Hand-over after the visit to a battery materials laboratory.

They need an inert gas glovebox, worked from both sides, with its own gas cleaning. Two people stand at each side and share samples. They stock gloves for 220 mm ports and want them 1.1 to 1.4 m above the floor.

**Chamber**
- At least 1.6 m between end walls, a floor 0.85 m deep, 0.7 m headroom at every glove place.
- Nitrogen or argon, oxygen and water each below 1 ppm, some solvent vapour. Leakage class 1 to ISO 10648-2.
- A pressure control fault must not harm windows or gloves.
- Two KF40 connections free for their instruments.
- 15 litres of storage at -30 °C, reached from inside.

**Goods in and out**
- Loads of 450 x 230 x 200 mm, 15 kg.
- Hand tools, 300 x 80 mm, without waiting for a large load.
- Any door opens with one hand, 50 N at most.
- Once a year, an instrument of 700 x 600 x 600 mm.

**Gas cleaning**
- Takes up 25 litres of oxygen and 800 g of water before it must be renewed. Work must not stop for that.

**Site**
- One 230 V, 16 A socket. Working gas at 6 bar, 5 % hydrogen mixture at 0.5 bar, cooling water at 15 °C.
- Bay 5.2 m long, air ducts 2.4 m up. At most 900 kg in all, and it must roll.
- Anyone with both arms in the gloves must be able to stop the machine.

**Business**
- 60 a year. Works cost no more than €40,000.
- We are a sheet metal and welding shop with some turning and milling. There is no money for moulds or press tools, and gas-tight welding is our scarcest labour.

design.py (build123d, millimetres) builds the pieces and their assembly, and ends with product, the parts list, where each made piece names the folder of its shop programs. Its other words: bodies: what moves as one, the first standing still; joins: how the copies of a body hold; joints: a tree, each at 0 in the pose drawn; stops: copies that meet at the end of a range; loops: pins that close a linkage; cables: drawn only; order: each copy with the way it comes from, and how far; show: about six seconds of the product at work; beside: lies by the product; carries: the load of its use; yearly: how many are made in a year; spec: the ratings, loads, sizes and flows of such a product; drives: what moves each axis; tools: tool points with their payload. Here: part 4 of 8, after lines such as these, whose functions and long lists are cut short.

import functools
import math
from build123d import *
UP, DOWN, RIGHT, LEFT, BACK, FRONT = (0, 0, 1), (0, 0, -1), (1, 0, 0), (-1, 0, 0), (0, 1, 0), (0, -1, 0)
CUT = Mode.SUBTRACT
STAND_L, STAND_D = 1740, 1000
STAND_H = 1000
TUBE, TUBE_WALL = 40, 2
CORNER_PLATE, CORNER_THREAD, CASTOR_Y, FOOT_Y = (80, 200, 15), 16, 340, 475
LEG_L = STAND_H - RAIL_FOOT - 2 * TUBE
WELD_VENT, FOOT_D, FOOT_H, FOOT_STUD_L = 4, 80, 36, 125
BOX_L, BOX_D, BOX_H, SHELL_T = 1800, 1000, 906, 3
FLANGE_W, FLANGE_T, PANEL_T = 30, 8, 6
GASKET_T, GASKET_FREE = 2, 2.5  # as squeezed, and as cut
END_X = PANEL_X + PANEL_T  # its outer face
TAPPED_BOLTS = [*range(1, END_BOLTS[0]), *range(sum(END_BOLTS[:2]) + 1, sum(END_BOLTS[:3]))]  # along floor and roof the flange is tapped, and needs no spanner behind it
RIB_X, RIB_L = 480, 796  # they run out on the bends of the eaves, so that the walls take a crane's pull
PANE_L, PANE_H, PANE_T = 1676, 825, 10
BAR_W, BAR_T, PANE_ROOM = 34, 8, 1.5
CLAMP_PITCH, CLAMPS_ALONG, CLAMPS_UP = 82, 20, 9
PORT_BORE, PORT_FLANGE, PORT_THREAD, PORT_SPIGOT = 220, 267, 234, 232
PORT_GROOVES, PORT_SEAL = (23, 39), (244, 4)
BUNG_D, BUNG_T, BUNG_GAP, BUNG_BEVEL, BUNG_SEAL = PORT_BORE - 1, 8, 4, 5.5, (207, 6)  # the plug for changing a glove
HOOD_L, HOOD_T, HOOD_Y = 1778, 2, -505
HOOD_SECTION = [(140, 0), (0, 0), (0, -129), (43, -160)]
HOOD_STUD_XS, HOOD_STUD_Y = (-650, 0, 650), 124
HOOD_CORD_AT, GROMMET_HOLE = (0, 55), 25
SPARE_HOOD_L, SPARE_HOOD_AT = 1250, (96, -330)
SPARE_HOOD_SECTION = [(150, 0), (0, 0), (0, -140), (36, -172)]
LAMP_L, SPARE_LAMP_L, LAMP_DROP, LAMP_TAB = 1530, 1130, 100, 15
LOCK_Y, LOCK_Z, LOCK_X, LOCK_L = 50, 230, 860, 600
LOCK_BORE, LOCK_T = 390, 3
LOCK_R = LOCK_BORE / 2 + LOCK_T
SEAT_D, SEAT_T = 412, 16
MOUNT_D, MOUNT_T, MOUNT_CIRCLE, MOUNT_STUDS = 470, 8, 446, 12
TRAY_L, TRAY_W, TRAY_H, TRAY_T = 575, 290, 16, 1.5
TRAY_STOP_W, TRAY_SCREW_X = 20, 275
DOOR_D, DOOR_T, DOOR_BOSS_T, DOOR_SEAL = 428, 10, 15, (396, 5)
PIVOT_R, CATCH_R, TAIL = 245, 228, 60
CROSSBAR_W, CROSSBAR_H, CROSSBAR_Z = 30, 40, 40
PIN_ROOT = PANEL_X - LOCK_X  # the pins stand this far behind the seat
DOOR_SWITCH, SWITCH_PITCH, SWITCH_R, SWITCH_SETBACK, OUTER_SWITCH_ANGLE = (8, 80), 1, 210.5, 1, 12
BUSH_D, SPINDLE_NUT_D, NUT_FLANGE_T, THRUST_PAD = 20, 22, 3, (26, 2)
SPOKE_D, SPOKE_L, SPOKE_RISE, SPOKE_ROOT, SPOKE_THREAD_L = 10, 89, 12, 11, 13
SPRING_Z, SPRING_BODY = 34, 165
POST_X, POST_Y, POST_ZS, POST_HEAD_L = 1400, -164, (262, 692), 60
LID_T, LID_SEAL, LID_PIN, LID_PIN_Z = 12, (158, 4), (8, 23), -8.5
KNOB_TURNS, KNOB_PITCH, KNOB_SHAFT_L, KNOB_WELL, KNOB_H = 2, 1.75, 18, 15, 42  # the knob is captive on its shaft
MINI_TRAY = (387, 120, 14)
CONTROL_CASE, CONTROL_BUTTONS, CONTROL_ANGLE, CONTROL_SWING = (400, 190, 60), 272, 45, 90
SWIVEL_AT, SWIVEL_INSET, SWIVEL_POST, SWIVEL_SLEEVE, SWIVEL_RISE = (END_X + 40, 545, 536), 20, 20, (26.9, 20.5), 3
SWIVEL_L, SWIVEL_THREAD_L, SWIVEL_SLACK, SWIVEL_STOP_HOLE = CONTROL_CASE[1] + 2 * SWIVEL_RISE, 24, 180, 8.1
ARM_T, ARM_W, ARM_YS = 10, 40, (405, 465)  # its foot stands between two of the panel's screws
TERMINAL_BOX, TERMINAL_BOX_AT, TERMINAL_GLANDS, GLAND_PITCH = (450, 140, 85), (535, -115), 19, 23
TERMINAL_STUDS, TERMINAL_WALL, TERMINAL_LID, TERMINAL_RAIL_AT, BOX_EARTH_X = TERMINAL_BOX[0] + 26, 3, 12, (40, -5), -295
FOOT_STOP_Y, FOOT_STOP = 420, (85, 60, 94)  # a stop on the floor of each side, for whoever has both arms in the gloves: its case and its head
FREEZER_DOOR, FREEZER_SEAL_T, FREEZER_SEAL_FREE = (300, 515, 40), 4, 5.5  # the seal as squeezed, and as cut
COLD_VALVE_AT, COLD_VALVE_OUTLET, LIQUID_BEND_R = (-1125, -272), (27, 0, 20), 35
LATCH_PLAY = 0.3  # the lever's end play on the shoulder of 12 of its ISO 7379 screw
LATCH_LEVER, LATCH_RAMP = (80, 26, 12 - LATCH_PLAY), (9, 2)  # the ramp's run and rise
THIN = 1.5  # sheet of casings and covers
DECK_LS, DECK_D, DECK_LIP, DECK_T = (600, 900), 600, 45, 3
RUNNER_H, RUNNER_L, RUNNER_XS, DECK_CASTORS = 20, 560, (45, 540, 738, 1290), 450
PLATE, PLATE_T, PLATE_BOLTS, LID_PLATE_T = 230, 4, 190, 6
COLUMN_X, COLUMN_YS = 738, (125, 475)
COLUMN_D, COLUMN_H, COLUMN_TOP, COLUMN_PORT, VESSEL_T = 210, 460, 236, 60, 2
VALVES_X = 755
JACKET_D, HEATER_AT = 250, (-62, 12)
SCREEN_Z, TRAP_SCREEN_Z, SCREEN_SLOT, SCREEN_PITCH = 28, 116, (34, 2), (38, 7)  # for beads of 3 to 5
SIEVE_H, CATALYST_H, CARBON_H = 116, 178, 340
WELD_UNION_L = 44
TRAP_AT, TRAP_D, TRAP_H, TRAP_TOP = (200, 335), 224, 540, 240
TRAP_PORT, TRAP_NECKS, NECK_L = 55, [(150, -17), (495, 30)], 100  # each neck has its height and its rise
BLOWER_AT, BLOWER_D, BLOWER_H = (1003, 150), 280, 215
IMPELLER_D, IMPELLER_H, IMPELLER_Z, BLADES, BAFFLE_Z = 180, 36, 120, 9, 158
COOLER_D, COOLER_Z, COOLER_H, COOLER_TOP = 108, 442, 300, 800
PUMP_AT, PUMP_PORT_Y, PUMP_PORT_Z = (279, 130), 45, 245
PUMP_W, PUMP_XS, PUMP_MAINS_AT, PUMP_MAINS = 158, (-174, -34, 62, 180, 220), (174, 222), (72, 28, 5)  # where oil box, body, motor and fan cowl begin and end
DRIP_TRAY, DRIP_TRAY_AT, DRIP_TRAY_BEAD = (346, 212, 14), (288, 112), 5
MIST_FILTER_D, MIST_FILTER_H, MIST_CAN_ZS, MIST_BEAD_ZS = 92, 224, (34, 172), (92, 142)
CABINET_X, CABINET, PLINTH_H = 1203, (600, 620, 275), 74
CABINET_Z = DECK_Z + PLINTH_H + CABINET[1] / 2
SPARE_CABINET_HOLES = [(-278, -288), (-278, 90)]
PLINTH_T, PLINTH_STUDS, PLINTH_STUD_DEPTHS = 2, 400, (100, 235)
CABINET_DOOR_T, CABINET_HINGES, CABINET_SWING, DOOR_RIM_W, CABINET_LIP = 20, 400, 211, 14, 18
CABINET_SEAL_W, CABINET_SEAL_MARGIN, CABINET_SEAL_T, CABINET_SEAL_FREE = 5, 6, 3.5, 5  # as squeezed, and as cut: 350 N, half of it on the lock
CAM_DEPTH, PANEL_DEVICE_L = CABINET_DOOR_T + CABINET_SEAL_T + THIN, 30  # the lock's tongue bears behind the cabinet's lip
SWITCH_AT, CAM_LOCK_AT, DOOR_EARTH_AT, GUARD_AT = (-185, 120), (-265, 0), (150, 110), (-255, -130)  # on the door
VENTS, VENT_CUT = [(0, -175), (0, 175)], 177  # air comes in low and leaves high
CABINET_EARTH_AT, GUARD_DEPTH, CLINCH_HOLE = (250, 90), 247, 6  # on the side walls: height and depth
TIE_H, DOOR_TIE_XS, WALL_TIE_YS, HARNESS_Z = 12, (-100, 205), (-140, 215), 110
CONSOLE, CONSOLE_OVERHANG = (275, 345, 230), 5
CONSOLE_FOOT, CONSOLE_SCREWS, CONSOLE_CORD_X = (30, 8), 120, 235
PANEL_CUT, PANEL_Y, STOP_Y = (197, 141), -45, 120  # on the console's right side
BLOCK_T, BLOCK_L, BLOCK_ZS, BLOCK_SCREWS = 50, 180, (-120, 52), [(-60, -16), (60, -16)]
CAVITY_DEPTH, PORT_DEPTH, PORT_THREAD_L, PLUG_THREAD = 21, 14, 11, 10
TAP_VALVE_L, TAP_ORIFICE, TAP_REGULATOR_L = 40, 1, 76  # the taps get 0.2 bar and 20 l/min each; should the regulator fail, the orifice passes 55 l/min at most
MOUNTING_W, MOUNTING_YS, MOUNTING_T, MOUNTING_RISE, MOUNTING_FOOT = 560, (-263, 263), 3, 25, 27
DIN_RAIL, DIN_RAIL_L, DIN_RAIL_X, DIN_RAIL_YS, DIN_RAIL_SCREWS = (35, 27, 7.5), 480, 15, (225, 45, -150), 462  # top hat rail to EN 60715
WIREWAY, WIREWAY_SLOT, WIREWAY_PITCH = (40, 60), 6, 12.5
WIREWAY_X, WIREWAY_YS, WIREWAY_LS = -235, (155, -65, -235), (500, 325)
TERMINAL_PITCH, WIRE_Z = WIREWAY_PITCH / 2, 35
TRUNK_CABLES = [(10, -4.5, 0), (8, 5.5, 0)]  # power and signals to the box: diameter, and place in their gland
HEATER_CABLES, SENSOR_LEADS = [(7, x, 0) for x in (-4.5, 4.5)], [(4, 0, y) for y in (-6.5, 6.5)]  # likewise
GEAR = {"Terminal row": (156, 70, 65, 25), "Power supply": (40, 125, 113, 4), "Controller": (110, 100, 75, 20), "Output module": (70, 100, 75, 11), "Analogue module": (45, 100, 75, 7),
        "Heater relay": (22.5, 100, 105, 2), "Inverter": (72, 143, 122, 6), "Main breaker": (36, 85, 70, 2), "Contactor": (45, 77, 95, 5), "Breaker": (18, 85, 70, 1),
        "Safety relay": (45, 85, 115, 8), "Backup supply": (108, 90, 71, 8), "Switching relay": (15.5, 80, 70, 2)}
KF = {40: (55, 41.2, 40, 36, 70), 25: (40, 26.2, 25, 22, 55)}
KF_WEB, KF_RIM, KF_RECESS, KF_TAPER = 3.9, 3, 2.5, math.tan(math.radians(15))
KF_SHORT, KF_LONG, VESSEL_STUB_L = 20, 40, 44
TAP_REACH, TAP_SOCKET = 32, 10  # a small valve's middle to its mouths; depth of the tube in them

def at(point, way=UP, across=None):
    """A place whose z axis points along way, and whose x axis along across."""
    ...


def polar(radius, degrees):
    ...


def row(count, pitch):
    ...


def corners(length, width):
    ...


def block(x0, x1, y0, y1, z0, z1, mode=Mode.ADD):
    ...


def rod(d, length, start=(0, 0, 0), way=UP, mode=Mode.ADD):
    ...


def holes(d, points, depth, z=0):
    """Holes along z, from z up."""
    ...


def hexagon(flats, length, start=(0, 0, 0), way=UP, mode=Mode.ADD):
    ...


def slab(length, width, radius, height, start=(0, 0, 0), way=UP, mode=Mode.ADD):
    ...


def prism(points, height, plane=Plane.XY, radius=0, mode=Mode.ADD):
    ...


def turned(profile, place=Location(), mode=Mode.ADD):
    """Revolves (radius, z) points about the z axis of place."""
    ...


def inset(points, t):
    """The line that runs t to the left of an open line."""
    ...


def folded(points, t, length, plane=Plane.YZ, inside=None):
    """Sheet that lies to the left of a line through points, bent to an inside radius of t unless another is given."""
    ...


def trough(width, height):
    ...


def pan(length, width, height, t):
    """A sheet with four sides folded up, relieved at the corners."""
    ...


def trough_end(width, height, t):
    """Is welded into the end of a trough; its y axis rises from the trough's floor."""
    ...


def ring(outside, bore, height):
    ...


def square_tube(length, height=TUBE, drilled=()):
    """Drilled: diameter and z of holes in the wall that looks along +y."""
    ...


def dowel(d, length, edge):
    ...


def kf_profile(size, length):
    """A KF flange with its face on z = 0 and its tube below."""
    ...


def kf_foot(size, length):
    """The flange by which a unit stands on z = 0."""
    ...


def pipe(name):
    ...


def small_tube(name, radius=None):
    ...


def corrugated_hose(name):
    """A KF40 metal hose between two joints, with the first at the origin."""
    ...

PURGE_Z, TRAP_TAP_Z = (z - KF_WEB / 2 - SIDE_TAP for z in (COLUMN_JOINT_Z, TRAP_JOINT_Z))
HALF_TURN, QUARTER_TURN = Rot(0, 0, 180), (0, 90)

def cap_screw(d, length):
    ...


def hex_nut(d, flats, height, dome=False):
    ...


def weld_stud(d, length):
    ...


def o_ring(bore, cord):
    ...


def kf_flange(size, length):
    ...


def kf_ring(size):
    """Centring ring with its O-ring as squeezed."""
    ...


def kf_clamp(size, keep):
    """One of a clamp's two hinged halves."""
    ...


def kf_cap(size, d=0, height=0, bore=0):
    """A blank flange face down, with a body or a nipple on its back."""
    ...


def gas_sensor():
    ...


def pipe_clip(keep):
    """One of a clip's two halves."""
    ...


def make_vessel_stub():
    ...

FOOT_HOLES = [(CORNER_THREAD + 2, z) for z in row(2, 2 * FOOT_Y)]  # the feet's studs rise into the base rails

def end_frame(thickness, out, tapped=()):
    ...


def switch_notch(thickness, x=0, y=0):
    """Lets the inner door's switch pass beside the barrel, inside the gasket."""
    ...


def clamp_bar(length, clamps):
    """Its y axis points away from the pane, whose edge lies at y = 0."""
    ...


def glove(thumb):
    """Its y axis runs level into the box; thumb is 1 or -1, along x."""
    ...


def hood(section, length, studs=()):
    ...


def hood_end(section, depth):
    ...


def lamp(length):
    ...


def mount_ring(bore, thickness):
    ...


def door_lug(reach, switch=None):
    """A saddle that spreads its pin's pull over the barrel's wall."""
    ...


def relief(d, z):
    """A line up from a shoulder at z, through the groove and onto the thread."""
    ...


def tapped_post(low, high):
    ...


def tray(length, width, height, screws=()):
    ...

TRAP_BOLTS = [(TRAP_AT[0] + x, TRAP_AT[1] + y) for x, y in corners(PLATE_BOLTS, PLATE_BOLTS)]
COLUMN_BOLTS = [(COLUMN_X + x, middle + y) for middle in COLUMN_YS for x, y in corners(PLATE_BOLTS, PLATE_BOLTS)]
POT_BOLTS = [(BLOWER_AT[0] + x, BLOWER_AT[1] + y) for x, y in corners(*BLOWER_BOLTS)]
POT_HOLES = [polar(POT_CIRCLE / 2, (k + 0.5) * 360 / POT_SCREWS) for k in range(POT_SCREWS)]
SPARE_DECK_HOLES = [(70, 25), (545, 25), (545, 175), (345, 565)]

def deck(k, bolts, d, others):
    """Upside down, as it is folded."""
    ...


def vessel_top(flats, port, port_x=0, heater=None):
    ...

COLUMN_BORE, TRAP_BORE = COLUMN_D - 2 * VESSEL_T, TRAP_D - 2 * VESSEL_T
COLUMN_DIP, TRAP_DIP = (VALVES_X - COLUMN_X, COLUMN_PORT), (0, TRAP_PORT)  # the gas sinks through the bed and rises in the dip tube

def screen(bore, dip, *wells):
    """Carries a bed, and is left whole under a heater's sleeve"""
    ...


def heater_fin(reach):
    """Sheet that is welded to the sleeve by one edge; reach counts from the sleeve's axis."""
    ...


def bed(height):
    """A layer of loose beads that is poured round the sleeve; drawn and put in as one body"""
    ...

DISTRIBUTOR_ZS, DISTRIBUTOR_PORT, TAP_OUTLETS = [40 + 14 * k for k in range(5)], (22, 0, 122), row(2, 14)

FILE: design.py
def make_tap_regulator():
    with BuildPart() as regulator:
        rod(PLUG_THREAD, 8, way=DOWN)
        hexagon(17, TAP_REGULATOR_L - 24)
        rod(34, 30, (0, 0, 12))
        slab(28, 14, 6, 24, (0, 0, TAP_REGULATOR_L), DOWN)
        rod(6, TAP_REGULATOR_L - 8, (0, 0, -8), mode=CUT)
        slab(20, 8, 3, 6, (0, 0, TAP_REGULATOR_L - 20), mode=CUT)
        holes(6, [(x, 0) for x in TAP_OUTLETS], 16, TAP_REGULATOR_L - 16)
    return regulator.part


def make_weld_union():
    with BuildPart() as union:
        rod(10, 16)
        hexagon(17, 7, (0, 0, 16))
        rod(15, 6, (0, 0, 23))
        hexagon(19, WELD_UNION_L - 29, (0, 0, 29))
        rod(10, TAP_SOCKET, (0, 0, WELD_UNION_L), DOWN, CUT)
        rod(7, WELD_UNION_L, mode=CUT)
    return union.part


def make_drip_tray():
    length, width, height = DRIP_TRAY
    with BuildPart() as dish:
        slab(length - DRIP_TRAY_BEAD, width - DRIP_TRAY_BEAD, 34, height - 1)
        fillet(dish.faces().sort_by(Axis.Z)[0].edges(), 7)
        offset(amount=-1, openings=dish.faces().sort_by(Axis.Z)[-1])
        with BuildSketch(Plane.XY.offset(height)):  # rolled rim
            RectangleRounded(length, width, 36)
            RectangleRounded(length - 2 * DRIP_TRAY_BEAD, width - 2 * DRIP_TRAY_BEAD, 36 - DRIP_TRAY_BEAD, mode=CUT)
        extrude(amount=-3)
        fillet(dish.faces().sort_by(Axis.Z)[-1].edges(), 2)
    return dish.part

def make_pump_body():
    """The pump's origin lies under its two ports."""
    (_, left, right, _, _), front = PUMP_XS, -PUMP_W / 2
    with BuildPart() as body:
        slab(270, 140, 16, 16, (-5, 0, 14))
        chamfer(body.faces().sort_by(Axis.Z)[-1].edges(), 4)
        slab(PUMP_W, 186, 22, right - left, (left, 0, 133), RIGHT)
        block(left + 4, right - 4, -55, 55, 28, 42)
        for x, y in corners(236, 112):
            turned([(0, 0), (20, 0), (20, 6), (15, 14), (0, 14)], Pos(x - 5, y))
        for y in row(2, 2 * PUMP_PORT_Y):
            turned(kf_profile(25, 26), Pos(0, y, PUMP_PORT_Z))
        filler = at((-6, front, 182), FRONT)
        turned([(17, 0), (20, 0), (20, -2), (17, -2)], filler, CUT)
        turned([(0, 0), (17, 0), (17, 2), (15, 4), (0, 4)], filler)
        with Locations(filler):
            block(-12, 12, -1.5, 1.5, 1.5, 4, CUT)
        slab(150, 64, 14, 16, (41, 0, 233), RIGHT)  # lifting handle
        slab(130, 28, 6, 16, (41, 0, 241), RIGHT, CUT)
        for side in (-1, 1):
            rod(70, 130, (14, side * (front - 24), 30), (0, -side * 0.11, 1), CUT)  # scoop
            with Locations((34, side * front, 133)):
                Box(1, 2, 142, mode=CUT)  # seam
            with Locations(*[(48, side * front, 108 + z) for z in row(4, 13)]):
                Box(16, 10, 6, mode=CUT)
    return body.part


def make_pump_oil_box():
    (left, right), half = PUMP_XS[:2], PUMP_W / 2 + 1
    section = [(-half, 48), (half, 48), (half, 198), (40, 232), (-40, 232), (-half, 198)]
    with BuildPart() as fin:
        prism(section, 5, Plane.YZ, 24)
        chamfer(fin.edges().filter_by(Plane.YZ), 1.5)
    with BuildPart() as case:
        slab(86, 66, 8, 26, (left + 39, 0, 218))
        fillet(case.faces().sort_by(Axis.Z)[-1].edges(), 5)
        prism([(y * 0.86, 140 + (z - 140) * 0.9) for y, z in section], right - left, Plane.YZ.offset(left), 16)
        with Locations(*[(left - 4 + 12 * k, 0) for k in range(11)]):
            add(fin.part)
        prism(section, 7, Plane.YZ.offset(right - 7), 12)
        for y, z in corners(2 * half - 12, 118):
            rod(8, 6, (right - 7, y, 129 + z), LEFT)  # screws
        block(left - 2, right - 4, 1 - half, half - 1, 106, 112)
        rod(36, 4, (left - 4, 0, 120), LEFT)  # sight glass
    return case.part


def make_pump_motor():
    left, right = PUMP_XS[2:4]
    with BuildPart() as motor:
        slab(136, 88, 20, right - left, (left, 0, 88), RIGHT)
        for z in row(7, 12):
            block(left, right, 2 - PUMP_W / 2, PUMP_W / 2 - 2, 86 + z, 90 + z)
    return motor.part


def make_pump_cover():
    (left, cowl, right), half = PUMP_XS[2:], PUMP_W / 2
    with BuildPart() as cover:
        with BuildSketch(Plane.YZ.offset(left)) as section:
            with BuildLine():
                Polyline((-half, 250), (-half, 40), (half, 40), (half, 250))
                ThreePointArc((half, 250), (0, 268), (-half, 250))
            make_face()
            fillet(section.vertices(), 14)
        extrude(amount=right - left)
        fillet(cover.faces().sort_by(Axis.X)[-1].edges(), 6)
        prism([(left, 200), (left + 24, 280), (left, 280)], PUMP_W, Plane.XZ.offset(-half), mode=CUT)
        block(left, cowl, -half, half, 40, 132, CUT)
        for z in row(7, 11):
            block(right - 2, right, -55, 55, 92 + z, 98 + z, CUT)  # fan grille
        slab(*PUMP_MAINS[:2], 2, PUMP_MAINS[2], (PUMP_MAINS_AT[0], -half, PUMP_MAINS_AT[1]), BACK, CUT)
    return cover.part


def make_pump_plug():
    """With the mains inlet and the rocker switch beside it."""
    width, height, _ = PUMP_MAINS
    with BuildPart() as plug:
        slab(32, 22, 5, 22)
        chamfer(plug.faces().sort_by(Axis.Z)[-1].edges(), 2)
        turned([(0, 22), (9, 22), (6, 50), (0, 50)])
        slab(width - 1, height - 1, 2, 1.5, (-width / 4, 0, 0))
        slab(26, 24, 2, 4, (-width / 2, 0, 0))
        prism([(-9, 4), (9, 4), (9, 9), (0, 6), (-9, 5)], 20, Plane.YZ.offset(-width / 2 - 10))
    return plug.part


def make_mist_filter():
    (low, high), neck = MIST_CAN_ZS, 24
    with BuildPart() as can:
        rod(MIST_FILTER_D, high - low, (0, 0, low))
        fillet(can.edges().filter_by(GeomType.CIRCLE), 13)
        with Locations(*[(0, 0, z) for z in MIST_BEAD_ZS]):
            Torus(MIST_FILTER_D / 2 - 1, 3.5)
        rod(32, neck, (0, 0, high))
        kf_foot(25, low)
        turned(kf_profile(25, MIST_FILTER_H - high - neck), Pos(0, 0, MIST_FILTER_H))
        rod(KF[25][3], MIST_FILTER_H, mode=CUT)
    return can.part


def cable_duct(length):
    with BuildPart() as duct:
        block(0, length, -20, 20, 0, 40)
        block(0, length, -18, 18, 2, 38, CUT)
    return duct.part


def make_plinth():
    with BuildPart() as plinth:
        pan(CABINET[2], DECK_D - 4 * DECK_T, PLINTH_H, PLINTH_T)
        holes(CLINCH_HOLE, [(depth - CABINET[2] / 2, y) for depth in PLINTH_STUD_DEPTHS for y in row(2, PLINTH_STUDS)], PLINTH_T)
    return plinth.part


def make_cabinet():
    """Back and sides, lying on the back: x runs to the rear of the deck, y up. Each side has a lip folded in."""
    width, height, depth = CABINET
    with BuildPart() as case:
        folded([(CABINET_LIP - width / 2, depth), *trough(width, depth), (width / 2 - CABINET_LIP, depth)], THIN, height, Plane.XZ)
        holes(9, SPARE_CABINET_HOLES, THIN)
        holes(6.6, BLOCK_HOLES, THIN)
        holes(GROMMET_HOLE, ENTRIES, THIN)
        holes(CLINCH_HOLE, MOUNTING_STUDS, THIN)
        with Locations(CABINET_EARTH, CABINET_GUARD):
            rod(CLINCH_HOLE, THIN, way=DOWN, mode=CUT)
    return case.part


def cabinet_end(side, *drilled):
    """Roof (1) or floor (-1), on its outer face, with y from the cabinet's back. It is welded to back, sides and their lips, which makes the front one closed frame."""
    width, _, depth = CABINET
    with BuildPart() as end:
        add(trough_end(width, depth - 2 * THIN, THIN).moved(Pos(0, THIN)))
        folded([(depth - 4 * THIN, 0), (depth, 0), (depth, CABINET_LIP)], THIN, width - 2 * CABINET_LIP)
        for d, places in drilled:
            holes(d, [(side * place.position.X, place.position.Z) for place in places], THIN)
    return end.part


def make_cabinet_roof():
    return cabinet_end(1, (6.6, CONSOLE_HOLES), (GROMMET_HOLE, [CONSOLE_CORD]))


def make_cabinet_floor():
    return cabinet_end(-1, (7, PLINTH_HOLES))


ENTRY_XS, ENTRY_YS = (125, 170, 215, 260), (-230, 190)
ENTRIES = [(x, y) for y in ENTRY_YS for x in ENTRY_XS]
BLOCK_HOLES = [(y, PURGE_Z + z - CABINET_Z) for y, z in BLOCK_SCREWS]
MOUNTING_STUDS = [(x, y + side * (MOUNTING_FOOT - 12)) for x in row(2, MOUNTING_W - 60) for y, side in zip(MOUNTING_YS, (-1, 1))]
# Places on the inside of the cabinet's walls, looking in
CABINET_SIDE, CABINET_ROOF = (size / 2 - THIN for size in CABINET[:2])
CABINET_EARTH, CABINET_GUARD = at((CABINET_SIDE, *CABINET_EARTH_AT), LEFT, FRONT), at((-CABINET_SIDE, GUARD_AT[1], GUARD_DEPTH), RIGHT, UP)
CONSOLE_MID, CONSOLE_FEET = ((CABINET[0] - CONSOLE[1]) / 2, CONSOLE[0] / 2 - CONSOLE_OVERHANG), CONSOLE[1] - 2 * THIN - CONSOLE_FOOT[0]
CONSOLE_HOLES = [at((CONSOLE_MID[0] + x, CABINET_ROOF, CONSOLE_MID[1] + z), FRONT) for x, z in corners(CONSOLE_FEET, CONSOLE_SCREWS)]
CONSOLE_CORD = at((CONSOLE_CORD_X, CABINET_ROOF, THIN + MOUNTING_RISE + HARNESS_Z), FRONT)
PLINTH_HOLES = [at((x, -CABINET_ROOF, depth), BACK) for depth in PLINTH_STUD_DEPTHS for x in row(2, PLINTH_STUDS)]


def make_mounting_plate():
    """Its face lies on z = 0; it is notched over both rows of cable entries, and passes between the cabinet's lips."""
    (low, high), foot = MOUNTING_YS, MOUNTING_T - MOUNTING_RISE
    with BuildPart() as plate:
        folded([(high + MOUNTING_FOOT, foot), (high, foot), (high, 0), (low, 0), (low, foot), (low - MOUNTING_FOOT, foot)], MOUNTING_T, MOUNTING_W)
        for y in ENTRY_YS:
            slab(MOUNTING_W - 2 * ENTRY_XS[0] + 40, 40, 10, MOUNTING_T, (MOUNTING_W / 2, y, 0), DOWN, CUT)
        holes(7, MOUNTING_STUDS, MOUNTING_T, -MOUNTING_RISE)
        holes(6, RAIL_SCREWS, MOUNTING_T, -MOUNTING_T)
    return plate.part


RAIL_SCREWS = [(DIN_RAIL_X + x, y) for y in DIN_RAIL_YS for x in row(2, DIN_RAIL_SCREWS)]


def make_din_rail():
    brim, crown, height = DIN_RAIL[0] / 2, DIN_RAIL[1] / 2, DIN_RAIL[2]
    under = [(-brim, height - 1), (-crown, height - 1), (-crown, 0), (crown, 0), (crown, height - 1), (brim, height - 1)]
    with BuildPart() as rail:
        prism(under + inset(under, 1)[::-1], DIN_RAIL_L, Plane.YZ.offset(-DIN_RAIL_L / 2))
        holes(6.4, [(x, 0) for x in row(2, DIN_RAIL_SCREWS)], 1)
    return rail.part


def rail_device(name):
    """Its two hooks catch under the rail's brim; the wires come in from above and below."""
    width, height, depth, terminals = GEAR[name]
    brim, top, shoulder = DIN_RAIL[0] / 2, DIN_RAIL[2], DIN_RAIL[2] + depth - 22
    half = [(brim + 0.1, top), (brim + 0.1, top - 1), (brim - 0.6, top - 1), (brim + 0.6, 2.5), (height / 2, 2.5), (height / 2, shoulder), (height / 2 - 20, shoulder), (height / 2 - 20, top + depth)]
    with BuildPart() as device:
        prism(half + [(-y, z) for y, z in half[::-1]], width - 0.4, Plane.YZ.offset(0.2 - width / 2))
        holes(min(7, round(0.6 * width / terminals)), [(x, y) for x in row(terminals, width / terminals) for y in row(2, height - 20)], 5, shoulder - 5)
        if name in ("Main breaker", "Breaker"):
            block(3 - width / 2, width / 2 - 3, 0, 7, top + depth, top + depth + 8)  # toggle
    return device.part


def wireway(length, mouths=()):
    """A slotted duct with its lid, along x; the fingers are broken out where another duct meets it."""
    width, height = WIREWAY
    with BuildPart() as duct:
        block(0, length, -width / 2, width / 2, 0, height)
        block(0, length, 2 - width / 2, width / 2 - 2, 2, height - 2, CUT)
        with Locations(*[(WIREWAY_PITCH * k, 0, height / 2 + 3) for k in range(1, round(length / WIREWAY_PITCH))]):
            Box(WIREWAY_SLOT, width, height - 18, mode=CUT)
        for x in mouths:
            block(x - width / 2 + 2, x + width / 2 - 2, -width / 2, 0, 12, height - 6, CUT)
    return duct.part


def make_grommet():
    with BuildPart() as grommet:
        turned([(9, -3), (16, -3), (16, 0), (12.5, 0), (12.5, THIN), (13.2, THIN + 0.5), (12, THIN + 4), (9, THIN + 4)])
    return grommet.part


def cable_gland(bores):
    """Snaps into a sheet of up to 2; its nut draws the insert onto the cables. Each bore is a diameter and its place."""
    neck = GROMMET_HOLE / 2 - 0.1
    with BuildPart() as gland:
        turned([(0, -24), (10.5, -24), (12, -20), (12, 0), (neck, 0), (neck, 2), (neck + 0.6, 2), (neck - 0.6, 7), (0, 7)])
        hexagon(30, 5, way=DOWN)
        hexagon(27, 9, (0, 0, -9), DOWN)
        rod(22, 11, (0, 0, -4), mode=CUT)
        for d, x, y in bores:
            rod(d, 24, (x, y, 0), DOWN, CUT)
    return gland.part


def make_cable_gland():
    return cable_gland([(11, 0, 0)])


def make_twin_gland():
    return cable_gland(TRUNK_CABLES)


def make_heater_gland():
    return cable_gland(HEATER_CABLES + SENSOR_LEADS)


def make_cabinet_door():
    """Face down, so that its x axis runs to the front of the deck."""
    with BuildPart() as door:
        pan(*CABINET[:2], CABINET_DOOR_T, THIN)
        with Locations(*VENTS):
            Box(VENT_CUT, VENT_CUT, 2 * THIN, mode=CUT)
        holes(22.3, [(-x, y) for x, y in (SWITCH_AT, CAM_LOCK_AT)], THIN)
        holes(CLINCH_HOLE, [(-x, y) for x, y in (DOOR_EARTH_AT, GUARD_AT)], THIN)
    return door.part


def door_frame(outer, inner, thickness):
    """Its edges lie so far inside the cabinet's outline."""
    with BuildPart() as frame:
        slab(*[size - 2 * outer for size in CABINET[:2]], 1, thickness)
        slab(*[size - 2 * inner for size in CABINET[:2]], 5, thickness, mode=CUT)
    return frame.part


def make_door_rim():
    return door_frame(THIN, DOOR_RIM_W, THIN)


def make_cabinet_seal():
    return door_frame(CABINET_SEAL_MARGIN, CABINET_SEAL_MARGIN + CABINET_SEAL_W, CABINET_SEAL_FREE)


def make_console():
    """Upside down, as it is folded."""
    with BuildPart() as case:
        pan(*CONSOLE, THIN)
        with Locations((CONSOLE[0] / 2, -PANEL_Y, CONSOLE[2] / 2)):
            Box(4 * THIN, *PANEL_CUT, mode=CUT)
        rod(22.3, CONSOLE[0], (0, -STOP_Y, CONSOLE[2] / 2), RIGHT, CUT)
    return case.part


SWIVEL_X = CONTROL_CASE[0] / 2 - SWIVEL_INSET
SWIVEL_STOP = (0, -(SWIVEL_INSET + LID_PIN[0] / 2) / math.cos(math.radians(CONTROL_SWING / 2)))  # the case's end meets this pin at both ends of its swing


def make_control_case():
    """Face down, as it is folded; its y axis points to the floor."""
    _, height, depth = CONTROL_CASE
    with BuildPart() as case:
        pan(*CONTROL_CASE, THIN)
        Box(*PANEL_CUT, 2 * THIN, mode=CUT)
        holes(22.3, [(x, 0) for x in row(2, CONTROL_BUTTONS)], THIN)
        rod(GROMMET_HOLE, height, (CONTROL_BUTTONS / 2, 0, depth / 2), BACK, CUT)
        rod(SWIVEL_SLEEVE[0] + 0.2, height, (SWIVEL_X, -height / 2, depth / 2), BACK, CUT)
    return case.part


def make_control_back():
    with BuildPart() as back:
        slab(*[size - 2 * THIN for size in CONTROL_CASE[:2]], 1, THIN)
    return back.part


def make_control_arm():
    """The swivel's axis is the origin."""
    foot, half, (near, far) = END_X - SWIVEL_AT[0], ARM_W / 2, (y - SWIVEL_AT[1] for y in ARM_YS)
    with BuildPart() as arm:
        with BuildSketch():
            Polygon((foot, near), (-half, near), (half, far), (half, 0), (-half, 0), (-half, far / 2), (foot, far), align=None)
            Circle(half)
        extrude(amount=-ARM_T)
        holes(SWIVEL_POST + 0.2, [(0, 0)], ARM_T, -ARM_T)
        holes(SWIVEL_STOP_HOLE, [SWIVEL_STOP], ARM_T, -ARM_T)
    return arm.part


def make_swivel_post():
    """Ends short of the sleeve, so that the knob squeezes that onto the arm."""
    with BuildPart() as post:
        rod(SWIVEL_POST, ARM_T + SWIVEL_L - 1, (0, 0, -ARM_T))
        chamfer(post.edges().filter_by(GeomType.CIRCLE), 1)
        rod(12, SWIVEL_THREAD_L, (0, 0, SWIVEL_L - 1), DOWN, CUT)
    return post.part


def make_swivel_sleeve():
    return ring(*SWIVEL_SLEEVE, SWIVEL_L)


def make_swivel_stop():
    return dowel(*LID_PIN, 0.5)


def make_console_foot():
    width, thickness = CONSOLE_FOOT
    with BuildPart() as foot:
        Box(CONSOLE_SCREWS + 2 * width, width, thickness, align=(Align.CENTER, Align.CENTER, Align.MIN))
        holes(6, [(x, 0) for x in row(2, CONSOLE_SCREWS)], thickness)
    return foot.part


def guard_block(height):
    with BuildPart() as half:
        block(-10, 24, -13, 13, 0, 2)
        block(10, 24, -13, 13, 0, height)
        holes(6.6, [(0, 0)], 2)
    return half.part


def make_guard_switch():
    return guard_block(40)


def make_guard_magnet():
    return guard_block(CABINET_DOOR_T + 2)


def make_cable_tie():
    """The cables run along x."""
    with BuildPart() as tie:
        slab(28, 28, 3, 1.5)
        block(-5, 5, -8, 8, 0, 5.5)
        rod(15, 4, (-2, 0, TIE_H), RIGHT)
        block(-3, 3, 5, 11, TIE_H, TIE_H + 5)  # ratchet
        rod(12.5, 6, (-3, 0, TIE_H), RIGHT, CUT)
    return tie.part


def catches(width, height):
    """Barbs that spring out behind a panel's cut-out."""
    for side in (-1, 1):
        prism([(side * (width / 2 - 2), -THIN), (side * (width / 2 + 0.6), -THIN), (side * (width / 2 - 2), -THIN - 8)], height, Plane.XZ.offset(-height / 2))


def make_outlet_filter():
    with BuildPart() as louvre:
        slab(204, 204, 6, 24)
        slab(VENT_CUT - 0.4, VENT_CUT - 0.4, 2, 12, way=DOWN)
        catches(VENT_CUT, 30)
        slab(VENT_CUT - 10, VENT_CUT - 10, 2, 20, (0, 0, -12), mode=CUT)  # behind the mat
        for y in row(9, 19):
            block(-88, 88, y - 5, y + 5, 16, 24, CUT)
    return louvre.part


def make_filter_fan():
    with BuildPart() as fan:
        add(make_outlet_filter())
        slab(VENT_CUT - 0.4, VENT_CUT - 0.4, 2, 3, (0, 0, -12))
        rod(150, 70, (0, 0, -10), DOWN)
        turned([(30, -9), (71, -9), (71, -80), (30, -80)], mode=CUT)
        with Locations((0, 0, -77)):
            with PolarLocations(50, 4):
                Box(46, 8, 6)  # struts
    return fan.part


def make_touch_panel():
    with BuildPart() as panel:
        slab(214, 158, 4, 6)
        slab(*[size - 0.4 for size in PANEL_CUT], 2, 39, way=DOWN)
        catches(PANEL_CUT[0], 30)
        block(-77, 77, -43, 43, 5, 6, CUT)
    return panel.part


def panel_device(bezel, height, depth):
    """The fixed part of a switch or lock for a hole of 22."""
    with BuildPart() as device:
        rod(bezel, height)
        rod(22, depth, way=DOWN)
        rod(10.1, depth + height, (0, 0, -depth), mode=CUT)
    return device.part


def make_main_switch_knob():
    with BuildPart() as knob:
        rod(10, 30, (0, 0, -24))
        rod(36, 6, (0, 0, 5))
        slab(10, 46, 4, 20, (0, 0, 8))
    return knob.part


def make_stop_button():
    """Its head latches when it is pushed; drawn as one with its body"""
    with BuildPart() as button:
        turned([(0, -40), (11, -40), (11, 0), (15, 0), (15, 16), (20, 18), (20, 26), (14, 31), (0, 32)])
    return button.part


def make_reset_button():
    """Drawn as one with its body"""
    with BuildPart() as button:
        turned([(0, -40), (11, -40), (11, 0), (15, 0), (15, 10), (12, 10), (12, 8), (0, 8)])
    return button.part


def make_cam_lock_grip():
    with BuildPart() as grip:
        rod(10, CAM_DEPTH + 9, (0, 0, -CAM_DEPTH - 4))
        slab(8, 40, 3, 18, (0, 0, 4))
    return grip.part


def make_cam_lock_tongue():
    """Its ramps ride up behind the cabinet's lip and draw the door onto the seal."""
    with BuildPart() as cam:
        slab(40, 24, 4, 4, (-10, 0, -CAM_DEPTH), DOWN)
        for side in (-1, 1):
            prism([((12 - LATCH_RAMP[0]) * side, -CAM_DEPTH), (12 * side, -CAM_DEPTH), (12 * side, -CAM_DEPTH - LATCH_RAMP[1])], 40, Plane.YZ.offset(-30), mode=CUT)
        rod(10, 4, (0, 0, -CAM_DEPTH), DOWN, CUT)
    return cam.part


def terminal_case(depth):
    """The box, or its lid; the posts in the corners take the lid's quarter-turn screws."""
    length, height, _ = TERMINAL_BOX
    with BuildPart() as case:
        slab(length, height, 6, depth)
        slab(length - 2 * TERMINAL_WALL, height - 2 * TERMINAL_WALL, 3, depth, (0, 0, TERMINAL_WALL), mode=CUT)
        with Locations(*corners(length - 14, height - 14)):
            rod(12, depth)
            rod(5, depth, mode=CUT)
    return case.part


def make_terminal_box():
    """Its glands point along y."""
    length, height, depth = TERMINAL_BOX
    brim, web, top = DIN_RAIL
    with BuildPart() as case:
        add(terminal_case(depth - TERMINAL_LID))
        slab(length + 50, 30, 6, 2)
        holes(8, [(x, 0) for x in row(2, TERMINAL_STUDS)], 2)
        with Locations((*TERMINAL_RAIL_AT, TERMINAL_WALL)):
            block(-85, 85, -web / 2, web / 2, 0, top)
            block(-85, 85, -brim / 2, brim / 2, top - 1, top)
        for x in row(TERMINAL_GLANDS, GLAND_PITCH):
            hexagon(19, 20, (x, height / 2, depth / 2), BACK)
            rod(10, 20 + TERMINAL_WALL, (x, height / 2 - TERMINAL_WALL, depth / 2), BACK, CUT)
    return case.part


def make_terminal_box_lid():
    with BuildPart() as lid:
        add(terminal_case(TERMINAL_LID))
        with Locations(*corners(*[size - 14 for size in TERMINAL_BOX[:2]])):
            rod(5, TERMINAL_LID + 15)
            rod(9, 2, way=DOWN)
            block(-5, 5, -0.6, 0.6, -2, -0.5, CUT)
    return lid.part


def make_mains_plug():
    with BuildPart() as plug:
        turned([(0, 0), (8, 0), (10, 22), (18.5, 36), (18.5, 62), (0, 62)])
        for x in row(2, 19):
            rod(4.8, 19, (x, 0, 62))
    return plug.part


def make_box_socket():
    with BuildPart() as socket:
        slab(52, 80, 8, 40)
        rod(39, 17.5, (0, 12, 40), DOWN, CUT)
        holes(5.5, [(x, 12) for x in row(2, 19)], 20, 3)
    return socket.part


def make_foot_switch():
    """The pedals raise and lower the box's pressure; drawn as one with the base"""
    with BuildPart() as switch:
        slab(182, 134, 8, 10)
        for x in row(2, 88):
            prism([(-60, 10), (55, 10), (55, 34), (-60, 22)], 80, Plane.YZ.offset(x - 40))
    return switch.part


def make_foot_stop():
    """Its head latches when it is trodden on; drawn as one with its case"""
    width, height, head = FOOT_STOP
    with BuildPart() as button:
        slab(width, width, 8, height)
        turned([(0, 0), (24, 0), (24, 14), (head / 2, 14), (head / 2, 26), (30, 37), (0, 40)], Pos(0, 0, height))
        hexagon(24, 20, (0, width / 2, 18), BACK)  # gland
    return button.part


# ---- Pieces that share a form and differ in their sizes

def make_base_rail():
    return square_tube(STAND_D, drilled=FOOT_HOLES)


def make_tie_rail():
    return square_tube(STAND_L - 2 * TUBE, drilled=[(WELD_VENT, 0)])


def make_leg():
    return square_tube(LEG_L, drilled=[(WELD_VENT, 0)])


def make_long_rail():
    return square_tube(STAND_L)


def make_side_rail():
    return square_tube(STAND_D - 2 * TUBE, drilled=[(WELD_VENT, 0)])


def make_end_flange():
    return end_frame(FLANGE_T, 0.1, TAPPED_BOLTS)


def make_end_gasket():
    return end_frame(GASKET_FREE, -SHELL_T)


def make_roof_rib():
    """Its long side, toward +y, lies on the roof; both ends are mitred."""
    with BuildPart() as rib:
        add(square_tube(RIB_L))
        for end in (-1, 1):
            split(bisect_by=Plane((0, TUBE / 2, end * RIB_L / 2), z_dir=(0, 1, -end)))
    return rib.part


def make_long_clamp_bar():
    return clamp_bar(PANE_L + 2 * (PANE_ROOM + BAR_W), CLAMPS_ALONG)


def make_short_clamp_bar():
    return clamp_bar(PANE_H + 2 * PANE_ROOM, CLAMPS_UP)


def make_port_o_ring():
    return o_ring(*PORT_SEAL)


def make_left_glove():
    return glove(1)


def make_right_glove():
    return glove(-1)


def make_cuff_ring():
    return o_ring(PORT_SPIGOT - 3, 5)


def make_bung_o_ring():
    return o_ring(*BUNG_SEAL)


def make_window_hood():
    return hood(HOOD_SECTION, HOOD_L, [(x, HOOD_STUD_Y) for x in HOOD_STUD_XS])


def make_window_hood_end():
    return hood_end(HOOD_SECTION, 70)


def make_window_lamp():
    return lamp(LAMP_L)


def make_spare_hood():
    return hood(SPARE_HOOD_SECTION, SPARE_HOOD_L)


def make_spare_hood_end():
    return hood_end(SPARE_HOOD_SECTION, 100)


def make_spare_lamp():
    return lamp(SPARE_LAMP_L)


def make_door_seat():
    return ring(SEAT_D, LOCK_BORE, SEAT_T)


def make_mounting_flange():
    with BuildPart() as flange:
        mount_ring(2 * LOCK_R + 0.2, MOUNT_T)
        holes(DOOR_SWITCH[0], [(SWITCH_R, 0)], MOUNT_T)
    return flange.part


def make_antechamber_gasket():
    with BuildPart() as gasket:
        mount_ring(SEAT_D + 2, GASKET_FREE)
        switch_notch(GASKET_FREE)
    return gasket.part


def make_pivot_lug():
    return door_lug(PIVOT_R)


def make_catch_lug():
    return door_lug(CATCH_R, polar(SWITCH_R, OUTER_SWITCH_ANGLE))


def make_spring_post():
    """Its foot is hollowed to lie on the barrel."""
    with BuildPart() as post:
        add(square_tube(POST_ZS[1] - POST_ZS[0]))
        rod(2 * LOCK_R, TUBE, (-TUBE / 2, LOCK_Y - POST_Y, LOCK_Z - sum(POST_ZS) / 2), RIGHT, CUT)
    return post.part


def make_spring_pin():
    return tapped_post(-PIN_ROOT, SPRING_Z - 6)


def make_pivot_bush():
    with BuildPart() as bush:
        add(ring(BUSH_D + 0.045, 16, CROSSBAR_H))  # s7
        chamfer(bush.edges().filter_by(GeomType.CIRCLE), 0.5)
    return bush.part


def make_thrust_pad():
    return ring(THRUST_PAD[0], 0, THRUST_PAD[1])


def make_door_switch():
    return ring(DOOR_SWITCH[0], 0, DOOR_SWITCH[1])


def make_switch_nut():
    return hex_nut(DOOR_SWITCH[0], 13, 5)


def make_door_o_ring():
    return o_ring(*DOOR_SEAL)


def make_knob_cap():
    return ring(KNOB_WELL, 0, 4)


def make_hub_pin():
    return ring(4, 2.4, 40)


def make_spoke():
    """Its plain end is welded into the hub; the ball screws on against the shoulder."""
    r, shoulder = SPOKE_D / 2, SPOKE_L - SPOKE_THREAD_L
    with BuildPart() as spoke:
        turned([(0, 0), (r - 0.5, 0), (r, 0.5), (r, shoulder), *relief(8, shoulder), (4, SPOKE_L - 0.8), (3.2, SPOKE_L), (0, SPOKE_L)])
    return spoke.part


def make_large_tray():
    return tray(TRAY_L, TRAY_W, TRAY_H, [(x, 0) for x in row(2, 2 * TRAY_SCREW_X)])


def make_lid_pin():
    return dowel(*LID_PIN, 0.5)


def make_lid_o_ring():
    return o_ring(*LID_SEAL)


def make_shaft_o_ring():
    return o_ring(10.8, 2)


def make_small_tray():
    return tray(*MINI_TRAY)


def make_valve_nut():
    return hex_nut(16, 22, 5)


def make_refill_tube():
    return small_tube("Refill tube")


def make_chamber_tube():
    return small_tube("Chamber tube")


def make_drop_tube():
    return small_tube("Drop tube")


def make_balance_tube():
    return small_tube("Balance tube")


def make_vent_tube():
    return small_tube("Vent tube")


def make_upper_feed_tube():
    return small_tube("Upper feed tube")


def make_lower_feed_tube():
    return small_tube("Lower feed tube")


def make_latch_post():
    return tapped_post(0, FREEZER_SEAL_T + FREEZER_DOOR[2] - LATCH_PLAY)


def make_liquid_line():
    return small_tube("Liquid line", LIQUID_BEND_R)


def make_charging_tube():
    return small_tube("Charging tube")


def make_evaporator():
    return small_tube("Evaporator")


def make_kf40_flange():
    return kf_flange(40, KF_SHORT)


def make_kf40_stub():
    return kf_flange(40, KF_LONG)


def make_kf25_flange():
    return kf_flange(25, KF_SHORT)


def make_kf40_ring():
    return kf_ring(40)


def make_kf25_ring():
    return kf_ring(25)


def make_kf40_clamp():
    return kf_clamp(40, Keep.TOP)


def make_kf40_clamp_jaw():
    return kf_clamp(40, Keep.BOTTOM)


def make_kf25_clamp():
    return kf_clamp(25, Keep.TOP)


def make_kf25_clamp_jaw():
    return kf_clamp(25, Keep.BOTTOM)


def make_kf40_blank():
    return kf_cap(40)


def make_kf25_blank():
    return kf_cap(25)


def make_kf40_hose_nozzle():
    return kf_cap(40, 20, 35, 16)


def make_kf25_hose_nozzle():
    return kf_cap(25, 20, 25, 16)


def make_power_feedthrough():
    return kf_cap(40, 30, 40)


def make_oxygen_sensor():
    return gas_sensor()


def make_moisture_sensor():
    return gas_sensor()


def make_pressure_sensor():
    return kf_cap(40, 32, 50)


def make_pipe_clip():
    return pipe_clip(Keep.TOP)


def make_pipe_clip_strap():
    return pipe_clip(Keep.BOTTOM)


def make_trap_neck():
    return ring(KF[40][2], KF[40][3], NECK_L)


def make_trap_tee():
    return pipe("Trap tee")


def make_floor_pipe():
    return pipe("Floor pipe")


def make_rising_pipe():
    return pipe("Rising pipe")


def make_roof_elbow():
    return pipe("Roof elbow")


def make_return_pipe():
    return pipe("Return pipe")


def make_cooler_tube():
    return pipe("Cooler tube")


def make_delivery_pipe():
    return pipe("Delivery pipe")


def make_delivery_bend():
    return pipe("Delivery bend")


def make_link_pipe():
    return pipe("Link pipe")


def make_inlet_manifold():
    return pipe("Inlet manifold")


def make_inlet_elbow():
    return pipe("Inlet elbow")


def make_outlet_manifold():
    return pipe("Outlet manifold")


def make_front_header():
    return pipe("Front header")


def make_rear_header():
    return pipe("Rear header")


def make_bypass_elbow():
    return pipe("Bypass elbow")


def make_vacuum_pipe():
    return pipe("Vacuum pipe")


def make_inlet_hose():
    return corrugated_hose("Inlet hose")


def make_outlet_hose():
    return corrugated_hose("Outlet hose")


def make_blower_hose():
    return corrugated_hose("Blower hose")


def make_bypass_hose():
    return corrugated_hose("Bypass hose")


def make_supply_hose():
    return corrugated_hose("Supply hose")


def make_return_hose():
    return corrugated_hose("Return hose")


def make_pump_deck():
    return deck(0, TRAP_BOLTS, 7, SPARE_DECK_HOLES)

def make_column_deck():
    """A key reaches the screws of the blower's pot through it."""
    return deck(1, COLUMN_BOLTS + POT_BOLTS, 14, [(BLOWER_AT[0] + x, BLOWER_AT[1] + y) for x, y in POT_HOLES])


def make_runner():
    return square_tube(RUNNER_L, RUNNER_H)


def make_column_shell():
    return ring(COLUMN_D, COLUMN_BORE, COLUMN_H)


def make_column_top():
    return vessel_top(COLUMN_TOP, COLUMN_PORT, VALVES_X - COLUMN_X, HEATER_AT)


def make_filter_stub():
    """Threaded M36 x 1.5 from below, for a dust filter"""
    return kf_flange(40, KF_LONG)


def make_trap_stub():
    return make_vessel_stub()


def make_trap_top():
    return vessel_top(TRAP_TOP, TRAP_PORT)


def make_column_screen():
    return screen(COLUMN_BORE, COLUMN_DIP, HEATER_AT)


def make_trap_screen():
    return screen(TRAP_BORE, TRAP_DIP)


def make_column_dip_tube():
    return ring(*KF[40][2:4], COLUMN_H + LID_PLATE_T - SCREEN_Z)


def make_trap_dip_tube():
    return ring(*KF[40][2:4], TRAP_H + LID_PLATE_T - TRAP_SCREEN_Z)


def make_heater_fin_145():
    return heater_fin(145)


def make_heater_fin_105():
    return heater_fin(105)


def make_heater_fin_88():
    return heater_fin(88)


def make_heater_fin_48():
    return heater_fin(48)


def make_heater_fin_38():
    return heater_fin(38)


def make_sieve_bed():
    return bed(SIEVE_H)


def make_catalyst_bed():
    return bed(CATALYST_H)


def make_trap_tube():
    return small_tube("Trap tube")


def make_gauge_tube():
    return small_tube("Gauge tube")


def make_trap_riser():
    return small_tube("Trap riser")


def make_vacuum_tube():
    return small_tube("Vacuum tube")


def make_outer_purge_tube():
    return small_tube("Outer purge tube")


def make_inner_purge_tube():
    return small_tube("Inner purge tube")


def make_make_up_tube():
    return small_tube("Make-up tube")


def make_blower_pot():
    return ring(BLOWER_D, BLOWER_D - 2 * VESSEL_T, BLOWER_H)


def make_blower_uptake():
    return ring(KF[40][2], KF[40][3], BLOWER_H - BAFFLE_Z)


def make_cooler_end():
    return ring(COOLER_D, KF[40][2] + 0.2, 3)


def make_long_duct():
    return cable_duct(240)


def make_short_duct():
    return cable_duct(180)


def make_long_wireway():
    return wireway(WIREWAY_LS[0])


def make_short_wireway():
    return wireway(WIREWAY_LS[1])


def make_upright_wireway():
    return wireway(WIREWAY_YS[0] - WIREWAY_YS[-1] + WIREWAY[0], [y - WIREWAY_YS[-1] + WIREWAY[0] / 2 for y in WIREWAY_YS])


def make_main_breaker():
    return rail_device("Main breaker")


def make_breaker():
    return rail_device("Breaker")


def make_switching_relay():
    return rail_device("Switching relay")


def make_backup_supply():
    return rail_device("Backup supply")


def make_contactor():
    return rail_device("Contactor")


def make_safety_relay():
    return rail_device("Safety relay")


def make_heater_relay():
    return rail_device("Heater relay")


def make_inverter():
    return rail_device("Inverter")


def make_power_supply():
    return rail_device("Power supply")


def make_controller():
    return rail_device("Controller")


def make_output_module():
    return rail_device("Output module")


def make_analogue_module():
    return rail_device("Analogue module")


def make_terminal_row():
    _, height, _, terminals = GEAR["Terminal row"]
    with BuildPart() as blocks:
        add(rail_device("Terminal row"))
        with GridLocations(TERMINAL_PITCH, 0, terminals, 1):
            rod(3.5, height, (0, -height / 2, WIRE_Z), BACK, CUT)
    return blocks.part


def make_main_switch():
    return panel_device(56, 5, PANEL_DEVICE_L)


def make_cam_lock():
    return panel_device(28, 4, CAM_DEPTH)


def make_panel_nut():
    return hex_nut(22, 27, 5)


def make_stud_m6():
    return weld_stud(6, 12)


def make_stud_m8():
    return weld_stud(8, 20)


def make_clinch_stud():
    return ring(CLINCH_HOLE, 0, 12)


def make_nut_m8():
    with BuildPart() as nut:
        add(hex_nut(8, 13, 6.8))
        turned([(4, 6.8), (6.1, 6.8), (6.1, 8.3), (5.2, 9.2), (4, 9.2)])  # locking insert
    return nut.part


def make_lock_nut_m16():
    return hex_nut(CORNER_THREAD, 24, 8)


def make_cap_nut_m8():
    return hex_nut(8, 13, 6.4, dome=True)


def make_cap_nut_m12():
    return hex_nut(12, 18, 9.6, dome=True)


def make_washer_m12():
    return ring(24, 13, 2.5)


def make_screw_m4x6():
    return cap_screw(4, 6)


def make_screw_m5x20():
    return cap_screw(5, 20)


def make_screw_m6x10():
    return cap_screw(6, 10)


def make_screw_m8x20():
    return cap_screw(8, 20)


def make_screw_m8x25():
    return cap_screw(8, 25)


# ---- Where each copy stands, what it is joined to, and when it goes in

PLACES, CLIPS, MOUTHS, JOINS, BODIES, JOINTS, STOPS, LOOPS, DRIVES = {}, {}, [], [], {"frame": []}, [], [], [], []
BOX = Pos(0, 0, STAND_H)
SIDES = {"front": BOX, "rear": BOX * HALF_TURN}
HALVES = {"front": "Shell half", "rear": "Rear shell half"}


def many(piece, places):
    """Sets out copies of a piece and gives their names."""
    there = PLACES.setdefault(piece, [])
    there += places
    return [f"{piece}-{k + 1}" for k in range(len(there) - len(places), len(there))]


def one(piece, place):
    return many(piece, [place])[0]


def frame_of(copy):
    piece, _, number = copy.rpartition("-")
    return Plane(PLACES[piece][int(number) - 1])


def above(copies, z):
    """Places z further along each copy's own axis."""
    return [Location(frame_of(c)) * Pos(0, 0, z) for c in listed(copies)]


def listed(copies):
    return [copies] if isinstance(copies, str) else list(copies)


def xyz(vector):
    return [round(v, 6) + 0.0 for v in Vector(vector)]


def join(kind, copies, to):
    """Each copy to the one other, or each to its own."""
    copies, to = listed(copies), listed(to)
    JOINS.extend([a, b, kind] for a, b in zip(copies, to * len(copies) if len(to) == 1 else to))


def put(copies, way=None, travel=60, **words):
    """Steps that bring copies in from way, or else each along its own axis."""
    sets = {}
    for copy in listed(copies):
        sets.setdefault(tuple(xyz(frame_of(copy).z_dir if way is None else way)), []).append(copy)
    return [{"put": names, "from": list(side), "travel": travel, **words} for side, names in sets.items()]


def stretch(copies, how="opened"):
    return [{"put": listed(copies), "in_place": how}]


def led(copies, *path):
    """A step of several straight moves, from the place outward."""
    return [{"put": listed(copies), "path": [xyz(move) for move in path]}]


def group(name, steps, way, travel=100, *further, **words):
    """Builds something aside and brings it in from way; further moves lead on outward."""
    route = {"path": [xyz(move) for move in (Vector(way) * travel, *further)]} if further else {"from": xyz(way), "travel": travel}
    return [{"group": name, "steps": steps}, {"put": ["@" + name], **route, **words}]


def welded(copies, to, way=None, travel=60):
    join("weld", copies, to)
    return put(copies, way, travel)


def moves(name, copies, kind, point, axis, span=None, on="frame", **words):
    BODIES[name] = listed(copies)
    JOINTS.append({"name": name, "type": kind, "on": on, "moves": name, "at": xyz(point), "axis": xyz(axis), **({"range": list(span)} if span else {}), **words})


def stop(joint, value, a, b):
    STOPS.append({"joint": joint, "at": value, "between": [a, b]})


def studs_with_nuts(places, grip):
    studs = many("Stud M6", places)
    return studs, many("Flange nut M6", above(studs, grip))


def clinched(places, sheet, t, grip):
    """Studs that are pressed through a sheet from its far face, and their nuts."""
    studs = many("Clinch stud", [place * Pos(0, 0, -t) for place in places])
    join("press", studs, sheet)
    return put(studs, -frame_of(studs[0]).z_dir, 20), many("Flange nut M6", above(studs, t + grip))


def earthed(place, base):
    """A stud of its own for an earth wire, whose lug points along the place's x axis."""
    studs, nuts = studs_with_nuts([place], 2)
    return welded(studs, base, travel=20) + put(many("Earth lug", above(studs, 1)), travel=20) + put(nuts, travel=20)


def earthed_sheet(place, sheet):
    steps, nuts = clinched([place], sheet, THIN, 1)
    return steps + put(one("Earth lug", place), travel=20) + put(nuts, travel=20)


def glands(places, sheet, piece="Cable gland"):
    """Each place lies on the sheet's outer face and points inward."""
    fitted = many(piece, places)
    join("snap", fitted, sheet)
    return put(fitted, -Plane(places[0]).z_dir, 70)


def flanged(copy, *joints):
    """Notes the joints at which a copy has a KF flange."""
    MOUTHS.extend((Vector(joint), copy) for joint in joints)
    return copy


def flange_at(joint, way, piece="KF40 flange", across=None):
    """A weld flange that looks along way at a joint."""
    return flanged(one(piece, at(Vector(joint) - Vector(way) * KF_WEB / 2, way, across)), joint)
